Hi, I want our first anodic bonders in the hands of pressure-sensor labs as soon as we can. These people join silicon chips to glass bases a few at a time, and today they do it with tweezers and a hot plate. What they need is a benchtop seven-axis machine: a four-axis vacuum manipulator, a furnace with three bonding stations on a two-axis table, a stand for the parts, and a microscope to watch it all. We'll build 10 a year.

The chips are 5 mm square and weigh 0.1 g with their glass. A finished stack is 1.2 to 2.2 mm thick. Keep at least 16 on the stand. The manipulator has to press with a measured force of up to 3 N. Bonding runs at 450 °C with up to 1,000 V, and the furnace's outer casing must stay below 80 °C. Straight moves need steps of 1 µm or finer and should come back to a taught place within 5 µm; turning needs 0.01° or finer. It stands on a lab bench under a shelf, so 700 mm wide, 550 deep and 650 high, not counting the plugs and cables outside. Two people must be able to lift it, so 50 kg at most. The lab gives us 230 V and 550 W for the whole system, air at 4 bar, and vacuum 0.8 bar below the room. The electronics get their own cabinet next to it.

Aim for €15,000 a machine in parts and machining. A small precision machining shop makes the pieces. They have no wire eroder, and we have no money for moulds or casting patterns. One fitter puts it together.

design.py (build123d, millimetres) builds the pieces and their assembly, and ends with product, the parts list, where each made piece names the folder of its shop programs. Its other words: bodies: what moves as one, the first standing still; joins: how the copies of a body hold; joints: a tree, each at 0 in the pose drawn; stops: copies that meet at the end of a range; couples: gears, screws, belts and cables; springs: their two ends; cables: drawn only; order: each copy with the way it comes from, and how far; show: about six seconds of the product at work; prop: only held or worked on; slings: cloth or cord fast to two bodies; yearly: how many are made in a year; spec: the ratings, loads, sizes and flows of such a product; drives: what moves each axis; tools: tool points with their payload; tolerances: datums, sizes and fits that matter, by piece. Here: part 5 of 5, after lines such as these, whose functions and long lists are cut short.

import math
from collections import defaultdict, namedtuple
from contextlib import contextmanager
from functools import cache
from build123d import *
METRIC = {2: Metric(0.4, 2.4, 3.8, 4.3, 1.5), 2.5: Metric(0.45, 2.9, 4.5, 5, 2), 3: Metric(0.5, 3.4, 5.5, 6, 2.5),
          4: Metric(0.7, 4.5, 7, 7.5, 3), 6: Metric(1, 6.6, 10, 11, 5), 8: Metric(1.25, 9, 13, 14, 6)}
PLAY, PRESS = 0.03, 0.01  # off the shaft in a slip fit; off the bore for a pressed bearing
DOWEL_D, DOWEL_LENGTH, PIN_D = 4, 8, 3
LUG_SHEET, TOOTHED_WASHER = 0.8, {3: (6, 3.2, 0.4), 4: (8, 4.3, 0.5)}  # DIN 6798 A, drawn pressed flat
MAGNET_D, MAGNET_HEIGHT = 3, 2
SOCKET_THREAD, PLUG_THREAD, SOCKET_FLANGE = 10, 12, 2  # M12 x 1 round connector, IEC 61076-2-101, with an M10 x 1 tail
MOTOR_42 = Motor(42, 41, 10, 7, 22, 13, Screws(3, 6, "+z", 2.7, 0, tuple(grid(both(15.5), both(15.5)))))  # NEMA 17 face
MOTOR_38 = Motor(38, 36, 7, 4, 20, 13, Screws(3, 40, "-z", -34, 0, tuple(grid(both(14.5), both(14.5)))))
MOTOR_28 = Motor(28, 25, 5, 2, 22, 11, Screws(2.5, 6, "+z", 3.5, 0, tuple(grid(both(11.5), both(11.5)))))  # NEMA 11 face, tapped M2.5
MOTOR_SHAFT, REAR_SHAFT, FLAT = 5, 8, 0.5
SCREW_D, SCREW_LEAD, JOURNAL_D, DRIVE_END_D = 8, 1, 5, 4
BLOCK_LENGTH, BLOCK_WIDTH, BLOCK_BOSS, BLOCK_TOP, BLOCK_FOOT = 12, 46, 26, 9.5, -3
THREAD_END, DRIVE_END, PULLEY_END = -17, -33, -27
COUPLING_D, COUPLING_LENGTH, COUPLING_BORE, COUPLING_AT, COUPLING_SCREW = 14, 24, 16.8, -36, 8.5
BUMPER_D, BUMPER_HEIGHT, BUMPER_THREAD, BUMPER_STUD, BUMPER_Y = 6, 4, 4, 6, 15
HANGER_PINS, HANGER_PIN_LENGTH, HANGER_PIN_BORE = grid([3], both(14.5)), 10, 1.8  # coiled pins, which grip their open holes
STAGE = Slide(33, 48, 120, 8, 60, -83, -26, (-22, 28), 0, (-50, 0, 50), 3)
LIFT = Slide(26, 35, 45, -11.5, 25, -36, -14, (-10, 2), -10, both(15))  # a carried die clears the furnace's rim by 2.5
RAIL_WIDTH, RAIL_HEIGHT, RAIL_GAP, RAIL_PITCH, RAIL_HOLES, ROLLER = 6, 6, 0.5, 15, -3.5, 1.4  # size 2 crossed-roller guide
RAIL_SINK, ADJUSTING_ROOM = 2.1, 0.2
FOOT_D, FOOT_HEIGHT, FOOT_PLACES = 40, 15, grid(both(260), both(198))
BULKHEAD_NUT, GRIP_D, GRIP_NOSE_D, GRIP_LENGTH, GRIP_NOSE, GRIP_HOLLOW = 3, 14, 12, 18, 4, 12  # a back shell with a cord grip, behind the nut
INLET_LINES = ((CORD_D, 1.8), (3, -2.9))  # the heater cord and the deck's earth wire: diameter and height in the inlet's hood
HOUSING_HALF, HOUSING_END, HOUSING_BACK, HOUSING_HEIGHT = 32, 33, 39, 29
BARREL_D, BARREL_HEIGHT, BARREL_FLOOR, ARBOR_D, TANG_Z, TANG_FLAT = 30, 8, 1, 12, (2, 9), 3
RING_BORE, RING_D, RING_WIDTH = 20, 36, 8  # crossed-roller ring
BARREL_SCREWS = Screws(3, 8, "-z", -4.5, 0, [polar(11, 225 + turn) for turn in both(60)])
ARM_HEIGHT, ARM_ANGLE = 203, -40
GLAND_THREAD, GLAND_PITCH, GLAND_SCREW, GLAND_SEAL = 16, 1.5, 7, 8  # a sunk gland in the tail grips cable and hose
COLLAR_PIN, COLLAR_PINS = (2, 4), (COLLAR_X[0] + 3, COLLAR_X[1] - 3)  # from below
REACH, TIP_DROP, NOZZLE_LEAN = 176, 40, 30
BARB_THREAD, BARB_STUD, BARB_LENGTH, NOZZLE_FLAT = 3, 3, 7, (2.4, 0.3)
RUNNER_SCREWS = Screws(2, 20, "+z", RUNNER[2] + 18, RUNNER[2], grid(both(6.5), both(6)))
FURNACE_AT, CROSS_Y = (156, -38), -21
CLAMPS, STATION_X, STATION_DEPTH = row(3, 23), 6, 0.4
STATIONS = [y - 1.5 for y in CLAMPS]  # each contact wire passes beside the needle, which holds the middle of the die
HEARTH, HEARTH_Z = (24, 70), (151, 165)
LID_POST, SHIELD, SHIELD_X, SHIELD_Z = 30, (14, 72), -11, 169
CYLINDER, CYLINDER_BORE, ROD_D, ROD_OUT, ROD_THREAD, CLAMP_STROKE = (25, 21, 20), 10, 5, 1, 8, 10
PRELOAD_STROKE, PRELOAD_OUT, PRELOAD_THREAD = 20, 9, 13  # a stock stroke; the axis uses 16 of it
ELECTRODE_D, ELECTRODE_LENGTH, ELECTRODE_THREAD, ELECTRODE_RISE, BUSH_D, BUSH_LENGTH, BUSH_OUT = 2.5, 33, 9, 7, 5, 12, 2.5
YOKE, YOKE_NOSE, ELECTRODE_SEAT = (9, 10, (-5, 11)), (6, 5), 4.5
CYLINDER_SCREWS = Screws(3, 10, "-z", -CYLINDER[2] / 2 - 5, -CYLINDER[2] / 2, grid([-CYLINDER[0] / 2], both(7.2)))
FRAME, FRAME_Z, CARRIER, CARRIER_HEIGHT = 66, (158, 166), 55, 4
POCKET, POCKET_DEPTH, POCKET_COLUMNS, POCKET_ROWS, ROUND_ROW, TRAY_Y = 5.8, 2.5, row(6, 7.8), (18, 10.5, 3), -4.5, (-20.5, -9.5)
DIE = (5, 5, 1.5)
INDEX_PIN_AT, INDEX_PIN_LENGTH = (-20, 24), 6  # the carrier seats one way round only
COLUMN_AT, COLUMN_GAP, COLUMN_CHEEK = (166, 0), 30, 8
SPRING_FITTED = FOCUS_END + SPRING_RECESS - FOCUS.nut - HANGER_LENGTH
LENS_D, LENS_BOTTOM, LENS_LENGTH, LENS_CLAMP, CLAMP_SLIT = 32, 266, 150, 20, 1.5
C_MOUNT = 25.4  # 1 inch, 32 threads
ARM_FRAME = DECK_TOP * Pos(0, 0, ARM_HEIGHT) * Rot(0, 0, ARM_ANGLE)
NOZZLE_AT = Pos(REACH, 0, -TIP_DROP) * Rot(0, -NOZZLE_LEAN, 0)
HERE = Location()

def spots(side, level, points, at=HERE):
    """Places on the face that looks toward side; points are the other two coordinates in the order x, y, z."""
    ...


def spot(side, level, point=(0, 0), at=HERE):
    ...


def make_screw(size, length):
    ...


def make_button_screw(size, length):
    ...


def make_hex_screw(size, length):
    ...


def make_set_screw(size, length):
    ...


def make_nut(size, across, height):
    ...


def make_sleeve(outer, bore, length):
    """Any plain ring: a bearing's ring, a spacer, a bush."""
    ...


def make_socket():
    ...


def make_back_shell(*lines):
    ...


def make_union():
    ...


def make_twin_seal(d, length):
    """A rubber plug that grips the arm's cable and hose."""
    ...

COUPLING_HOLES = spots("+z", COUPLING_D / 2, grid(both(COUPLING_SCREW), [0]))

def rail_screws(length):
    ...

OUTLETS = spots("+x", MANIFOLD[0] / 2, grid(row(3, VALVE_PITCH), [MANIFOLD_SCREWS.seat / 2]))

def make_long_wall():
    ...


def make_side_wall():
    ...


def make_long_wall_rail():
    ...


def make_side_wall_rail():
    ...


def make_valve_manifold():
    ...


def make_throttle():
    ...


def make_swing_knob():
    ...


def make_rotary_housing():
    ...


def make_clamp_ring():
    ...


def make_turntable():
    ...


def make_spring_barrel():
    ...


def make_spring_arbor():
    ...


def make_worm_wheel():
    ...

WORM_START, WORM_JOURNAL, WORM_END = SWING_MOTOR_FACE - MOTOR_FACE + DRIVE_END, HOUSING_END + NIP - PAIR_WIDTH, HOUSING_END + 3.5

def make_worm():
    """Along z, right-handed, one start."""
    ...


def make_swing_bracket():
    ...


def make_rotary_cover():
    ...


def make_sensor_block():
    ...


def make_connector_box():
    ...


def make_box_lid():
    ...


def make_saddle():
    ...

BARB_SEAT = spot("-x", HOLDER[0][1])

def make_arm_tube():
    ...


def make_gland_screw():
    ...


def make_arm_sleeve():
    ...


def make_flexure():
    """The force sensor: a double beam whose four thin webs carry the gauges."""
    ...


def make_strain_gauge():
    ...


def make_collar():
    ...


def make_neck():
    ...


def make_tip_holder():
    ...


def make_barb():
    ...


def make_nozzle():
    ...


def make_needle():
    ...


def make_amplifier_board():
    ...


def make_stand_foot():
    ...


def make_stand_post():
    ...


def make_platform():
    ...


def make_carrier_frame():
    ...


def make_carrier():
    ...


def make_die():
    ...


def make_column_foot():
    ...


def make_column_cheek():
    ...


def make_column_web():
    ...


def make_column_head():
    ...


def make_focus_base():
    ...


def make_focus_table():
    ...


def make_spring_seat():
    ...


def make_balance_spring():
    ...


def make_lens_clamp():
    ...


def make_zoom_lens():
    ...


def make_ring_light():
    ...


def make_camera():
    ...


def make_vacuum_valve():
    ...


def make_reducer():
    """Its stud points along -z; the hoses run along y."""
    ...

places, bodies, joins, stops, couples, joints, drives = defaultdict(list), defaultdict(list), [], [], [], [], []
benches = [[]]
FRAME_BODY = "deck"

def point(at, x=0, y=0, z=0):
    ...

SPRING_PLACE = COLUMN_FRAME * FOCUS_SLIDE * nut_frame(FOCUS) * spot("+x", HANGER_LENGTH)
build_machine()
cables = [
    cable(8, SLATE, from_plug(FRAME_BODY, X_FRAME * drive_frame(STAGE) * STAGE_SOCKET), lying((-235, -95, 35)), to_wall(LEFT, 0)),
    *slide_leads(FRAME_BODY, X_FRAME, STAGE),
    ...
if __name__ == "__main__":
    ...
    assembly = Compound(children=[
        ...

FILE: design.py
        *[at * make_spring_barrel() for at in places["Spring barrel"]],  # Spring barrel
        *[at * make_spring_arbor() for at in places["Spring arbor"]],  # Spring arbor
        *[at * make_rotary_housing() for at in places["Rotary housing"]],  # Rotary housing
        *[at * make_sleeve(RING_D, 28.06, RING_WIDTH) for at in places["Roller ring outer"]],  # Roller ring outer
        *[at * make_sleeve(28, RING_BORE, RING_WIDTH) for at in places["Roller ring inner"]],  # Roller ring inner
        *[at * make_clamp_ring() for at in places["Clamp ring"]],  # Clamp ring
        *[at * make_turntable() for at in places["Turntable"]],  # Turntable
        *[at * make_worm_wheel() for at in places["Worm wheel"]],  # Worm wheel
        *[at * make_worm() for at in places["Worm"]],  # Worm
        *[at * make_swing_bracket() for at in places["Swing bracket"]],  # Swing bracket
        *[at * make_swing_knob() for at in places["Swing knob"]],  # Swing knob
        *[at * make_rotary_cover() for at in places["Rotary cover"]],  # Rotary cover
        *[at * make_sensor_block() for at in places["Sensor block"]],  # Sensor block
        *[at * make_connector_box() for at in places["Connector box"]],  # Connector box
        *[at * make_box_lid() for at in places["Box lid"]],  # Box lid
        *[at * make_saddle() for at in places["Saddle"]],  # Saddle
        *[at * make_flexure() for at in places["Flexure"]],  # Flexure
        *[at * make_strain_gauge() for at in places["Strain gauge"]],  # Strain gauge
        *[at * make_amplifier_board() for at in places["Amplifier board"]],  # Amplifier board
        *[at * make_arm_sleeve() for at in places["Arm sleeve"]],  # Arm sleeve
        *[at * make_arm_tube() for at in places["Arm tube"]],  # Arm tube
        *[at * make_twin_seal(GLAND_THREAD - GLAND_PITCH, GLAND_SEAL) for at in places["Arm grommet"]],  # Arm grommet
        *[at * make_gland_screw() for at in places["Gland screw"]],  # Gland screw
        *[at * make_collar() for at in places["Collar"]],  # Collar
        *[at * make_neck() for at in places["Neck"]],  # Neck
        *[at * make_sleeve(COLLAR_PIN[0], 1.2, COLLAR_PIN[1]) for at in places["Spring pin"]],  # Spring pin
        *[at * make_tip_holder() for at in places["Tip holder"]],  # Tip holder
        *[at * make_barb() for at in places["Hose barb"]],  # Hose barb
        *[at * make_nozzle() for at in places["Nozzle"]],  # Nozzle
        *[at * make_needle() for at in places["Needle"]],  # Needle
        *[at * make_stand_foot() for at in places["Stand foot"]],  # Stand foot
        *[at * make_stand_post() for at in places["Stand post"]],  # Stand post
        *[at * make_platform() for at in places["Platform"]],  # Platform
        *[at * make_carrier_frame() for at in places["Carrier frame"]],  # Carrier frame
        *[at * make_carrier() for at in places["Carrier"]],  # Carrier
        *[at * make_die() for at in places["Sensor die"]],  # Sensor die
        *[at * make_column_foot() for at in places["Column foot"]],  # Column foot
        *[at * make_column_cheek() for at in places["Column cheek"]],  # Column cheek
        *[at * make_column_web() for at in places["Column web"]],  # Column web
        *[at * make_column_head() for at in places["Column head"]],  # Column head
        *[at * make_vacuum_valve() for at in places["Vacuum valve"]],  # Vacuum valve
        *[at * make_reducer() for at in places["Hose reducer"]],  # Hose reducer
        *[at * make_focus_base() for at in places["Focus base"]],  # Focus base
        *[at * make_focus_table() for at in places["Focus table"]],  # Focus table
        *[at * make_balance_spring() for at in places["Balance spring"]],  # Balance spring
        *[at * make_spring_seat() for at in places["Spring seat"]],  # Spring seat
        *[at * make_lens_clamp() for at in places["Lens clamp"]],  # Lens clamp
        *[at * make_zoom_lens() for at in places["Zoom lens"]],  # Zoom lens
        *[at * make_ring_light() for at in places["Ring light"]],  # Ring light
        *[at * make_camera() for at in places["Camera"]],  # Camera
        *[at * make_valve_manifold() for at in places["Valve manifold"]],  # Valve manifold
        *[at * make_throttle() for at in places["Speed controller"]],  # Speed controller
        *[at * make_long_wall() for at in places["Long wall"]],  # Long wall
        *[at * make_long_wall_rail() for at in places["Long wall rail"]],  # Long wall rail
        *[at * make_side_wall() for at in places["Side wall"]],  # Side wall
        *[at * make_side_wall_rail() for at in places["Side wall rail"]],  # Side wall rail
        *[at * make_socket() for at in places["Mains socket"]],  # Mains socket
        *[at * make_back_shell(*INLET_LINES) for at in places["Inlet hood"]],  # Inlet hood
        *[at * make_socket() for at in places["Thermocouple socket"]],  # Thermocouple socket
        *[at * make_socket() for at in places["High voltage socket"]],  # High voltage socket
        *[at * make_socket() for at in places["Wall socket"]],  # Wall socket
        *[at * make_union() for at in places["Hose union"]],  # Hose union
        *[at * make_nut(SOCKET_THREAD, 13, BULKHEAD_NUT) for at in places["Bulkhead nut"]],  # Bulkhead nut
        *[at * make_back_shell((8, 0)) for at in places["Cord grip 8"]],  # Cord grip 8
        *[at * make_back_shell((9, 0)) for at in places["Cord grip 9"]],  # Cord grip 9
        *[at * make_button_screw(2.5, 5) for at in places["Button screw M2.5x5"]],  # Button screw M2.5x5
        *[at * make_button_screw(2.5, 6) for at in places["Button screw M2.5x6"]],  # Button screw M2.5x6
        *[at * make_button_screw(3, 12) for at in places["Button screw M3x12"]],  # Button screw M3x12
        *[at * make_button_screw(3, 6) for at in places["Button screw M3x6"]],  # Button screw M3x6
        *[at * make_button_screw(4, 8) for at in places["Button screw M4x8"]],  # Button screw M4x8
        *[at * make_hex_screw(2, 5) for at in places["Hex screw M2x5"]],  # Hex screw M2x5
        *[at * make_screw(2.5, 10) for at in places["Screw M2.5x10"]],  # Screw M2.5x10
        *[at * make_screw(2.5, 12) for at in places["Screw M2.5x12"]],  # Screw M2.5x12
        *[at * make_screw(2.5, 16) for at in places["Screw M2.5x16"]],  # Screw M2.5x16
        *[at * make_screw(2.5, 35) for at in places["Screw M2.5x35"]],  # Screw M2.5x35
        *[at * make_screw(2.5, 6) for at in places["Screw M2.5x6"]],  # Screw M2.5x6
        *[at * make_screw(2.5, 8) for at in places["Screw M2.5x8"]],  # Screw M2.5x8
        *[at * make_screw(2, 20) for at in places["Screw M2x20"]],  # Screw M2x20
        *[at * make_screw(2, 4) for at in places["Screw M2x4"]],  # Screw M2x4
        *[at * make_screw(2, 5) for at in places["Screw M2x5"]],  # Screw M2x5
        *[at * make_screw(2, 6) for at in places["Screw M2x6"]],  # Screw M2x6
        *[at * make_screw(2, 8) for at in places["Screw M2x8"]],  # Screw M2x8
        *[at * make_screw(3, 10) for at in places["Screw M3x10"]],  # Screw M3x10
        *[at * make_screw(3, 12) for at in places["Screw M3x12"]],  # Screw M3x12
        *[at * make_screw(3, 16) for at in places["Screw M3x16"]],  # Screw M3x16
        *[at * make_screw(3, 25) for at in places["Screw M3x25"]],  # Screw M3x25
        *[at * make_screw(3, 30) for at in places["Screw M3x30"]],  # Screw M3x30
        *[at * make_screw(3, 40) for at in places["Screw M3x40"]],  # Screw M3x40
        *[at * make_screw(3, 6) for at in places["Screw M3x6"]],  # Screw M3x6
        *[at * make_screw(3, 8) for at in places["Screw M3x8"]],  # Screw M3x8
        *[at * make_screw(4, 10) for at in places["Screw M4x10"]],  # Screw M4x10
        *[at * make_screw(4, 12) for at in places["Screw M4x12"]],  # Screw M4x12
        *[at * make_screw(4, 16) for at in places["Screw M4x16"]],  # Screw M4x16
        *[at * make_screw(4, 20) for at in places["Screw M4x20"]],  # Screw M4x20
        *[at * make_screw(4, 8) for at in places["Screw M4x8"]],  # Screw M4x8
        *[at * make_screw(6, 16) for at in places["Screw M6x16"]],  # Screw M6x16
        *[at * make_screw(6, 20) for at in places["Screw M6x20"]],  # Screw M6x20
        *[at * make_set_screw(3, 3) for at in places["Set screw M3x3"]],  # Set screw M3x3
        *[at * make_set_screw(3, 4) for at in places["Set screw M3x4"]],  # Set screw M3x4
        *[at * make_set_screw(3, 6) for at in places["Set screw M3x6"]],  # Set screw M3x6
        *[at * make_set_screw(3, 8) for at in places["Set screw M3x8"]],  # Set screw M3x8
    ])


# ================================================================ The product
ALUMINIUM, SHEET_ALUMINIUM, STAINLESS = "aluminium 6061-T6", "aluminium 5052-H32", "stainless steel 304"
CLEAR, BLACK, GREY = "anodised aluminium", "black anodised", "#a9ada2 paint"


def made(names, material=ALUMINIUM, finish=CLEAR, **more):
    return {name: {"folder": name.lower().replace(" ", "_"), "material": material, "finish": finish, **more} for name in names}


def bought(name, finish, material, grams, *threads):
    return {"bought": name, "finish": finish, "material": material, "grams": grams, **({"threads": list(threads)} if threads else {})}


def listed(male, d, pitch, at, start, end):
    """A thread along the z axis of a place."""
    return {"male": male, "d": d, "pitch": pitch, "from": point(at, z=start), "to": point(at, z=end)}


def listed_holes(screws, depth):
    return [listed(False, screws.size, METRIC[screws.size].pitch, at, 0, -depth) for at in spots(screws.side, screws.joint, screws.points)]


def stepper(motor, name, grams, caps="aluminium"):
    holes = listed_holes(motor.screws, min(4.5, 0.7 * motor.cap)) if motor.screws.side == "+z" else []
    return {f"Motor {motor.frame} stator": bought(name, "black paint", "steel", round(0.58 * grams)),
            f"Motor {motor.frame} rotor": bought(name, "steel", "steel", round(0.22 * grams)),
            f"Motor {motor.frame} front cap": bought(name, caps, "aluminium", round(0.1 * grams), *holes),
            f"Motor {motor.frame} rear cap": bought(name, caps, "aluminium", round(0.1 * grams))}


ALONG_X = spot("+x", 0)
BALL_SCREW = "ground ball screw 8 x 1, grade C3, with preloaded flange nut"
LOCK_THREAD = listed(True, JOURNAL_D, 0.5, ALONG_X, THREAD_END, 1 - BLOCK_LENGTH)
SOCKET_TAIL = listed(True, SOCKET_THREAD, 1, HERE, 0, -8)
BACK_SHELL, SHELL_THREAD = "insulating back shell M10 x 1 with cord grip", listed(False, SOCKET_THREAD, 1, HERE, 0, 5)
BEARING_PAIR = "preloaded angular contact ball bearing pair 5 x 13 x 8"
ROLLER_RING = "crossed roller bearing 20 x 36 x 8"
PROFILE_GUIDE = "miniature linear guide size 7, rail 180 with two long blocks"
AIR_CYLINDER = "compact air cylinder, bore 10, stroke 10, non-rotating rod, spring return, 0.4 MPa"
PRELOAD_CYLINDER = f"compact air cylinder, bore 10, stroke {PRELOAD_STROKE}, 0.4 MPa"
SPRING_BARREL = "spiral power spring in a barrel 30 x 8 with arbor, 0.15 to 0.2 N m over its third turn"
STANDARDS = {"Screw": "ISO4762", "Button screw": "ISO7380", "Set screw": "ISO4026", "Hex screw": "ISO4017"}
# Taught places
CARRY = LIFT.travel[1] - LIFT.pose
PICK, PLACE = (floor + DIE[2] + TIP_DROP - ARM_HEIGHT for floor in (FRAME_Z[1] - POCKET_DEPTH, HEARTH_Z[1] - STATION_DEPTH))
OVER_CARRIER = {"swing": -47, "x": -0.7, "y": -10.3}
OVER_HEARTH = {"swing": -ARM_ANGLE, "x": FURNACE_AT[0] + STATION_X - REACH, "y": 0}
UNDER_LENS = [COLUMN_AT[1] - FURNACE_AT[1] - y for y in STATIONS]

product = {
    "name": "Seven-axis anodic bonder with vacuum manipulator",
    "yearly": 10,
    "pieces": {
        **made(["Stage base", "Stage table", "Motor bracket", "Nut bracket", "Lift base", "Lift guide plate", "Lift ram", "Lift cheek", "Low lift cheek",
                "Lift front", "Lift hood",
                "Lift dog", "Lift top", "Rotary housing", "Turntable", "Swing bracket", "Connector box", "Saddle", "Arm tube", "Arm sleeve", "Tip holder",
                "Long base", "Motor plate", "Motor flange", "End plate", "Carriage", "Adapter", "Cross base", "Cross table", "Cross bracket", "Riser",
                "Furnace shell", "Clamp plate", "Clamp arm", "Clamp shelf", "Stand foot", "Stand post", "Platform", "Carrier frame", "Carrier",
                "Column foot", "Column cheek", "Column web", "Column head", "Focus base", "Focus table", "Spring seat", "Lens clamp"]),
        **made(["Bearing block", "Lift knob", "Neck"], finish="aluminium"),
        **made(["Flexure"], "aluminium 7075-T6", "aluminium"),
        **made(["Collar"], "PPS-GF40", "#e4e0c4 plastic"),
        **made(["Deck", "Socket block", "Sensor block", "Swing knob"], finish=BLACK),
        **made(["Black connector box"], finish=BLACK, folder="connector_box"),
        **made(["Side cover", "Rotary cover", "Box lid", "Bellows frame", "Side strip"], SHEET_ALUMINIUM),
        **made(["Black box lid"], SHEET_ALUMINIUM, BLACK, folder="box_lid"),
        **made(["Long wall", "Side wall"], "steel DC01", GREY),
        **made(["Long wall rail", "Side wall rail"], finish=GREY),
        **made(["Clamp ring", "Hearth", "Heat shield"], STAINLESS, "stainless steel"),
        **made(["Bearing cap"], "stainless spring steel 301", "stainless steel"),
        **made(["Top plate"], STAINLESS, "blackened steel"),  # black oxide on stainless
        **made(["Electrode"], STAINLESS, "stainless steel", threads=[listed(True, ELECTRODE_D, 0.45, ALONG_X, 0, ELECTRODE_THREAD)]),
        **made(["Yoke"], "phenolic laminate", "#6b4a2b plastic",
               threads=[listed(False, 3, 0.5, ALONG_X, 0, ROD_THREAD + 1),
                        listed(False, ELECTRODE_D, 0.45, spot("+x", YOKE[0], (0, ELECTRODE_RISE)), 0, -ELECTRODE_SEAT)]),
        **made(["Nozzle"], "stainless steel 303", "stainless steel"),
        **made(["Worm"], "alloy steel 42CrMo4", "steel", threads=[listed(True, JOURNAL_D, 0.5, HERE, HOUSING_END - 1, WORM_END)]),
        **made(["Worm wheel"], "phosphor bronze", "bronze"),
        **made(["Balance spring"], "spring steel", "steel"),
        **made(["Limit board", "Amplifier board"], "FR4", "black plastic"),
        **stepper(MOTOR_42, "stepper motor NEMA 17, 42 mm, double shaft, 0.3 N m, 24 V 1.2 A", 290),
        **stepper(MOTOR_38, "stepper motor 38 mm, double shaft, 0.2 N m, 24 V 1.2 A", 240),
        **stepper(MOTOR_28, "stepper motor NEMA 11, 28 mm, double shaft, 0.04 N m, 24 V 0.7 A", 85, "black paint"),
        "Stage ball screw": bought(BALL_SCREW, "steel", "steel", 44, LOCK_THREAD),
        "Short ball screw": bought(BALL_SCREW, "steel", "steel", 23, LOCK_THREAD),
        "Lift ball screw": bought(BALL_SCREW, "steel", "steel", 22, LOCK_THREAD),
        "Long ball screw": bought(BALL_SCREW, "steel", "steel", 78, LOCK_THREAD),
        "Ball nut": bought(BALL_SCREW, "steel", "steel", 18),
        "Bearing pair outer rings": bought(BEARING_PAIR, "steel", "steel", 3),
        "Bearing pair inner rings": bought(BEARING_PAIR, "steel", "steel", 2),
        "Tail bearing outer ring": {"bought": "BEARING 684"},
        "Tail bearing inner ring": {"bought": "BEARING 684"},
        "Roller ring outer": bought(ROLLER_RING, "steel", "steel", 23),
        "Roller ring inner": bought(ROLLER_RING, "steel", "steel", 17),
        **{f"Roller rail {length}": bought(f"crossed-roller guide rail size 2 x {length} with roller cage", "steel", "steel",
                                           round(0.25 * length)) for length in (STAGE.rail, LIFT.rail)},
        **{f"Mating rail {length}": bought(f"crossed-roller guide rail size 2 x {length}", "steel", "steel",
                                           round(0.23 * length)) for length in (STAGE.rail, LIFT.rail)},
        **{f"Adjusting rail {length}": bought(f"crossed-roller guide rail size 2 x {length}, tapped M3", "steel", "steel", round(0.23 * length),
                                              *[listed(False, 3, 0.5, Pos(*hole), 0, RAIL_HEIGHT - RAIL_SINK) for hole in rail_screws(length).points])
           for length in (STAGE.rail, LIFT.rail)},
        "Coupling": bought("double-disc shaft coupling 14 x 24, bores 5 and 4, 0.5 N m, for 0.15 offset", "aluminium", "aluminium", 8,
                           *[listed(False, 3, 0.5, hole, 0, (MOTOR_SHAFT - COUPLING_D) / 2) for hole in COUPLING_HOLES]),
        "Spring barrel": bought(SPRING_BARREL, "steel", "steel", 22, *listed_holes(BARREL_SCREWS, BARREL_HEIGHT)),
        "Spring arbor": bought(SPRING_BARREL, "steel", "steel", 4),
        "Profile rail": bought(PROFILE_GUIDE, "steel", "steel", 40),
        "Runner block": bought("miniature linear guide block size 7, long", "steel", "steel", 15, *listed_holes(RUNNER_SCREWS, 2.8)),
        "Screw pulley": bought("GT2 toothed pulley, 20 teeth, bore 4", "aluminium", "aluminium", 3,
                               listed(False, 3, 0.5, spot("+y", 0, (0, 2.3)), 7.5, DRIVE_END_D / 2)),
        "Motor pulley": bought("GT2 toothed pulley, 20 teeth, bore 5", "aluminium", "aluminium", 3,
                               listed(False, 3, 0.5, spot("+y", 0, (0, 2.3)), 7.5, MOTOR_SHAFT / 2)),
        "Belt": bought("GT2 toothed belt 160 x 3", "black rubber", "rubber", 1),
        "Bumper": bought("hardened stop pin M4 x 6, head 6 x 4", "blackened steel", "steel", 1.4, listed(True, BUMPER_THREAD, 0.7, HERE, 0, -BUMPER_STUD)),
        "Foot": bought("isolating machine foot 40 x 15 with M8 stud", "black rubber", "steel", 50, listed(True, 8, 1.25, HERE, FOOT_HEIGHT, FOOT_HEIGHT + 12)),
        "Front bellows": bought("pleated bellows cover 88 x 27, 30 to 130 long", "#14141c plastic", "fabric", 8),
        "Rear bellows": bought("pleated bellows cover 88 x 27, 30 to 130 long", "#14141c plastic", "fabric", 8),
        "Cylinder": bought(AIR_CYLINDER, CLEAR, "aluminium", 20, *listed_holes(CYLINDER_SCREWS, 5.5)),
        "Piston rod": bought(AIR_CYLINDER, "chrome", "steel", 6, listed(True, 3, 0.5, ALONG_X, ROD_OUT, ROD_OUT + ROD_THREAD)),
        "Preload cylinder": bought(PRELOAD_CYLINDER, CLEAR, "aluminium", 20, *listed_holes(CYLINDER_SCREWS, 5.5)),
        "Preload rod": bought(PRELOAD_CYLINDER, "chrome", "steel", 6, listed(True, 3, 0.5, ALONG_X, ROD_OUT, ROD_OUT + PRELOAD_THREAD)),
        "Valve manifold": bought("manifold with three 3/2 solenoid valves, 24 V 1 W each", "#c9ccc2 plastic", "aluminium", 90,
                                 *[listed(False, 5, 0.8, outlet, 0, -5) for outlet in OUTLETS]),
        "Speed controller": bought("two-way air speed controller M5 with swivel body, for 4 mm hose", "nickel", "brass", 7, listed(True, 5, 0.8, HERE, 0, -4)),
        "Hose barb": bought("barb fitting M3 with gasket, for 3 x 1.8 hose", "nickel", "brass", 0.5, listed(True, BARB_THREAD, 0.5, HERE, 0, -BARB_STUD)),
        "Vacuum valve": bought("normally open vacuum solenoid valve with filter and vacuum switch, 24 V 1 W", "#b9bdb2 plastic", "PBT", 30),
        "Hose reducer": bought("push-in union from 4 to 3 mm hose, with M4 stud", "nickel", "brass", 16, listed(True, 4, 0.7, HERE, 0, -6)),
        "Hose union": bought("push-in bulkhead union for 4 mm hose, M10 x 1", "nickel", "brass", 12, listed(True, SOCKET_THREAD, 1, HERE, 0, -12)),
        "Socket": bought("keyed round panel socket M12 x 1", "nickel", "brass", 8, SOCKET_TAIL, listed(True, PLUG_THREAD, 1, HERE, SOCKET_FLANGE, 9)),
        "Wall socket": bought("keyed round bulkhead socket M12 x 1 for the control cabinet's cable", "nickel", "brass", 8, SOCKET_TAIL),
        "Mains socket": bought("bulkhead power inlet M12, S-coded, 2 poles and leading earth, 630 V 12 A", "nickel", "brass", 8, SOCKET_TAIL),
        "Thermocouple socket": bought("bulkhead socket M12 with type K contacts", "nickel", "brass", 8, SOCKET_TAIL),
        "High voltage socket": bought("shrouded bulkhead socket, 4 poles, 3 kV", "nickel", "brass", 8, SOCKET_TAIL),
        "Plug": bought("keyed round cable plug M12 x 1, 12 poles, 1.5 A", "#2a2c32 plastic", "PA6", 14, listed(False, PLUG_THREAD, 1, HERE, 0, 8)),
        "Bulkhead nut": bought("bulkhead lock nut M10 x 1", "nickel", "brass", 2, listed(False, SOCKET_THREAD, 1, HERE, 0, 3)),
        "Earth lug": bought("crimp ring terminal M4 for protective earth", "tin", "copper", 0.8),
        "Hearth earth lug": bought("high-temperature crimp ring terminal M4, pure nickel, 650 C, for protective earth", "nickel", "nickel", 0.8),
        "Hearth spring washer": bought("conical spring washer 8 x 4.3 x 0.5, Inconel 718, 600 C", "stainless steel", "nickel", 0.15),
        **{f"Toothed washer M{size}": bought(f"toothed lock washer DIN 6798 A M{size}", "stainless steel", "stainless steel", grams)
           for size, grams in zip(TOOTHED_WASHER, (0.05, 0.12))},
        "Mica washer": bought("mica laminate insulating washer 8 x 3.2 x 1.5", "#8a8270 plastic", "mica", 0.15),
        "Cord clip": bought("silicone-lined P-clip, cable clamp for 5 mm cord, M4", "stainless steel", "stainless steel", 1.5),
        "Inlet hood": bought(f"{BACK_SHELL}, holes for 5 and 3", "black plastic", "PA6 V0", 2, SHELL_THREAD),
        **{f"Cord grip {d}": bought(f"{BACK_SHELL}, for {d} mm cable", "black plastic", "PA6 V0", 2, SHELL_THREAD) for d in (8, 9)},
        "Cathode lug": bought("crimp ring terminal M2.5", "tin", "copper", 0.2),
        "Contact wire": bought("tungsten probe 0.5, with a formed heel", "steel", "tungsten", 0.12),
        "Cartridge heater": bought("cartridge heater 6 x 70, 230 V 150 W, with nickel leads in glass sleeving", "stainless steel", "stainless steel", 9),
        "Thermocouple": bought("type K thermocouple 1.5 mm, insulated junction", "stainless steel", "stainless steel", 0.2),
        "Thermostat": bought("bimetal thermal cut-out 70 C, manual reset, 250 V 10 A, M4 stud, with insulated terminals", "black plastic", "ceramic", 7,
                             listed(True, 4, 0.7, HERE, 0, -6)),
        "Hearth post": bought("steatite standoff 8 x 20, M3 male and female", "#f0eee6 plastic", "ceramic", 4, listed(True, 3, 0.5, HERE, 0, -5),
                              listed(False, 3, 0.5, HERE, 20, 12)),
        "Insulation": bought("microporous insulation block, 1000 C, cut to size", "#d8d2c0 plastic", "ceramic", 45),
        "Terminal block": bought("steatite terminal block, 1 pole with two sunk clamps, 250 V 10 A", "#f4f0ea plastic", "ceramic", 4),
        "Electrode bush": bought("alumina tube 5 x 3.5 x 12", "#f0eee6 plastic", "ceramic", 0.6),
        "Shield post": bought("stainless standoff 6 x 38, M3 male and female", "stainless steel", "stainless steel", 8, listed(True, 3, 0.5, HERE, 0, -5),
                              listed(False, 3, 0.5, HERE, 38, 30)),
        "Top plate spacer": bought("stainless standoff 6 x 30, M3 male and female", "stainless steel", "stainless steel", 6.5, listed(True, 3, 0.5, HERE, 0, -5),
                                   listed(False, 3, 0.5, HERE, LID_POST, LID_POST - 8)),
        "Lead grommet": bought("rubber cable grommet 5.5 x 4.5 x 7", "black rubber", "rubber", 0.1),
        "Long lead grommet": bought("rubber cable grommet 5.5 x 3.5 x 12", "black rubber", "rubber", 0.2),
        "Grommet": bought("rubber cable grommet 20 x 17 x 25", "black rubber", "rubber", 3),
        "Gripping grommet": bought("rubber strain-relief grommet 20 x 25, holes for 6 and 3", "black rubber", "rubber", 8),
        "Arm grommet": bought("rubber sealing insert for an M16 cable gland, holes for 6 and 3", "#8b918c rubber", "rubber", 1.2),
        "Gland screw": bought("slotted pressure screw of a cable gland, M16 x 1.5", "nickel", "brass", 4,
                              listed(True, GLAND_THREAD, GLAND_PITCH, HERE, 0, -GLAND_SCREW)),
        "Spring pin": bought("slotted spring pin ISO 8752 2 x 4", "stainless steel", "stainless steel", 0.06),
        "Furnace grommet": bought("silicone cable grommet 12 x 10 x 10, 200 C", "#8b918c rubber", "silicone", 0.4),
        "Strain gauge": bought("half-bridge foil strain gauge, 2 x 1000 ohm", "#c98a2b plastic", "polyimide", 0.02),
        "Needle": bought("ceramic vacuum capillary 1.6 x 23, bore 0.6, tip bevelled 30 degrees", "#d8d4c6 plastic", "ceramic", 0.15),
        "Zoom lens": bought("zoom microscope lens 0.7 to 4.5 x, working distance 100, C-mount", "black paint", "aluminium", 380,
                            listed(True, 28, 0.75, HERE, 0, 8), listed(True, C_MOUNT, C_MOUNT / 32, HERE, LENS_LENGTH, LENS_LENGTH + 4)),
        "Ring light": bought("LED ring light 24 V 3 W, M28 x 0.75", "black paint", "aluminium", 45, listed(False, 28, 0.75, HERE, 0, 8)),

        "Camera": bought("C-mount camera 12 V 2 W", "dark grey paint", "aluminium", 110, listed(False, C_MOUNT, C_MOUNT / 32, HERE, 0, 6)),
        "Sensor die": {**bought("pressure sensor chip on its glass base, 5 x 5", "#dfe6d2 plastic", "glass", 0.1), "prop": True},
        "Dowel": {"bought": f"ISO2338 {DOWEL_D}x{DOWEL_LENGTH}"},
        "Diamond pin": bought(f"hardened diamond locating pin {DOWEL_D} r6 x {DOWEL_LENGTH}, head {DOWEL_D - PLAY:g}", "steel", "steel", 0.6),
        "Thrust pin": bought(f"coiled spring pin ISO 8750 {PIN_D} x {HANGER_PIN_LENGTH}", "steel", "spring steel", 0.35),
        "Index pin": {"bought": f"ISO2338 {PIN_D}x{INDEX_PIN_LENGTH}"},
        "Magnet": {"bought": f"MAGNET {MAGNET_D}x{MAGNET_HEIGHT}"},
        "Lock nut": {"bought": "ISO4035 M5x0.5"},
        "Nut M4": {"bought": "ISO4032 M4"},
        "Nut M3": {"bought": "ISO4032 M3"},
        "Nut M2.5": {"bought": "ISO4032 M2.5"},
        **{name: {"bought": f"{STANDARDS[kind]} {size}", "finish": "stainless steel"} for name in places for kind, _,
           size in [name.rpartition(" ")] if kind in STANDARDS and size[0] == "M"},
    },
    # Both thrust pins bear, so both are round: each nut bracket is screwed to its table on the bench, reamed with it, and marked as its mate.
    "tolerances": {"together": [["Nut bracket", table] for table in ("Stage table", "Lift ram", "Carriage", "Cross table", "Focus table")]},
    "bodies": dict(bodies),
    "joins": joins,
    "joints": joints,
    "stops": stops,
    "couples": couples,
    "drives": drives,
    "tools": [{"on": "Needle-1", "at": point(ARM_FRAME * NOZZLE_AT), "payload_kg": 0.3}],
    # The bellows fold at their pleats and are never taut
    "slings": [["Front bellows-1", FRAME_BODY, "carriage"], ["Rear bellows-1", FRAME_BODY, "carriage"]],
    "springs": [{"copy": "Balance spring-1", "from": ["microscope", point(SPRING_PLACE)], "to": [FRAME_BODY, point(SPRING_PLACE, z=SPRING_FITTED)]}],
    "cables": cables,
    "order": benches[0],
    # The needle picks a die and sets it on a station under the microscope. It holds the die down with 1 N whenever the electrode closes or opens.
    "show": [{"move": {"lift": CARRY}, "seconds": 0.3},
             {"move": {**OVER_CARRIER, "furnace along": UNDER_LENS[0], "furnace across": 4}, "seconds": 0.9},
             {"move": {"lift": PICK}, "seconds": 0.3},
             {"move": {"lift": CARRY}, "seconds": 0.3},
             {"move": {**OVER_HEARTH, "furnace across": 0, "focus": -9}, "seconds": 1.1},
             *[{"move": move, "seconds": 0.25} for k, along in enumerate(UNDER_LENS, 1)
               for move in ({"furnace along": along, "focus": 0}, {"lift": PLACE}, {f"clamp {k}": CLAMP_STROKE}, {"lift": CARRY})],
             *[{"move": move, "seconds": 0.3} for move in ({"furnace along": UNDER_LENS[0]}, {"lift": PLACE}, {"clamp 1": 0}, {"lift": CARRY})],
             {"move": OVER_CARRIER, "seconds": 1},
             {"move": {"lift": PICK}, "seconds": 0.3}],
    "spec": {"grams": 44000, "volts": 230, "watts": 550, "hot": {"Cartridge heater-1": 450, "Cartridge heater-2": 450},
             "mates": [["Motor flange-1", "NEMA 17"]],
             # The 0.8 bar is vacuum, below the room's air; the hose leads on from the barb
             "flows": [{"of": "air", "bar": 0.8, "in": point(ARM_FRAME * NOZZLE_AT, z=1), "out": point(ARM_FRAME * BARB_SEAT, z=BARB_LENGTH - 1), "bore": 0.5}]},
}
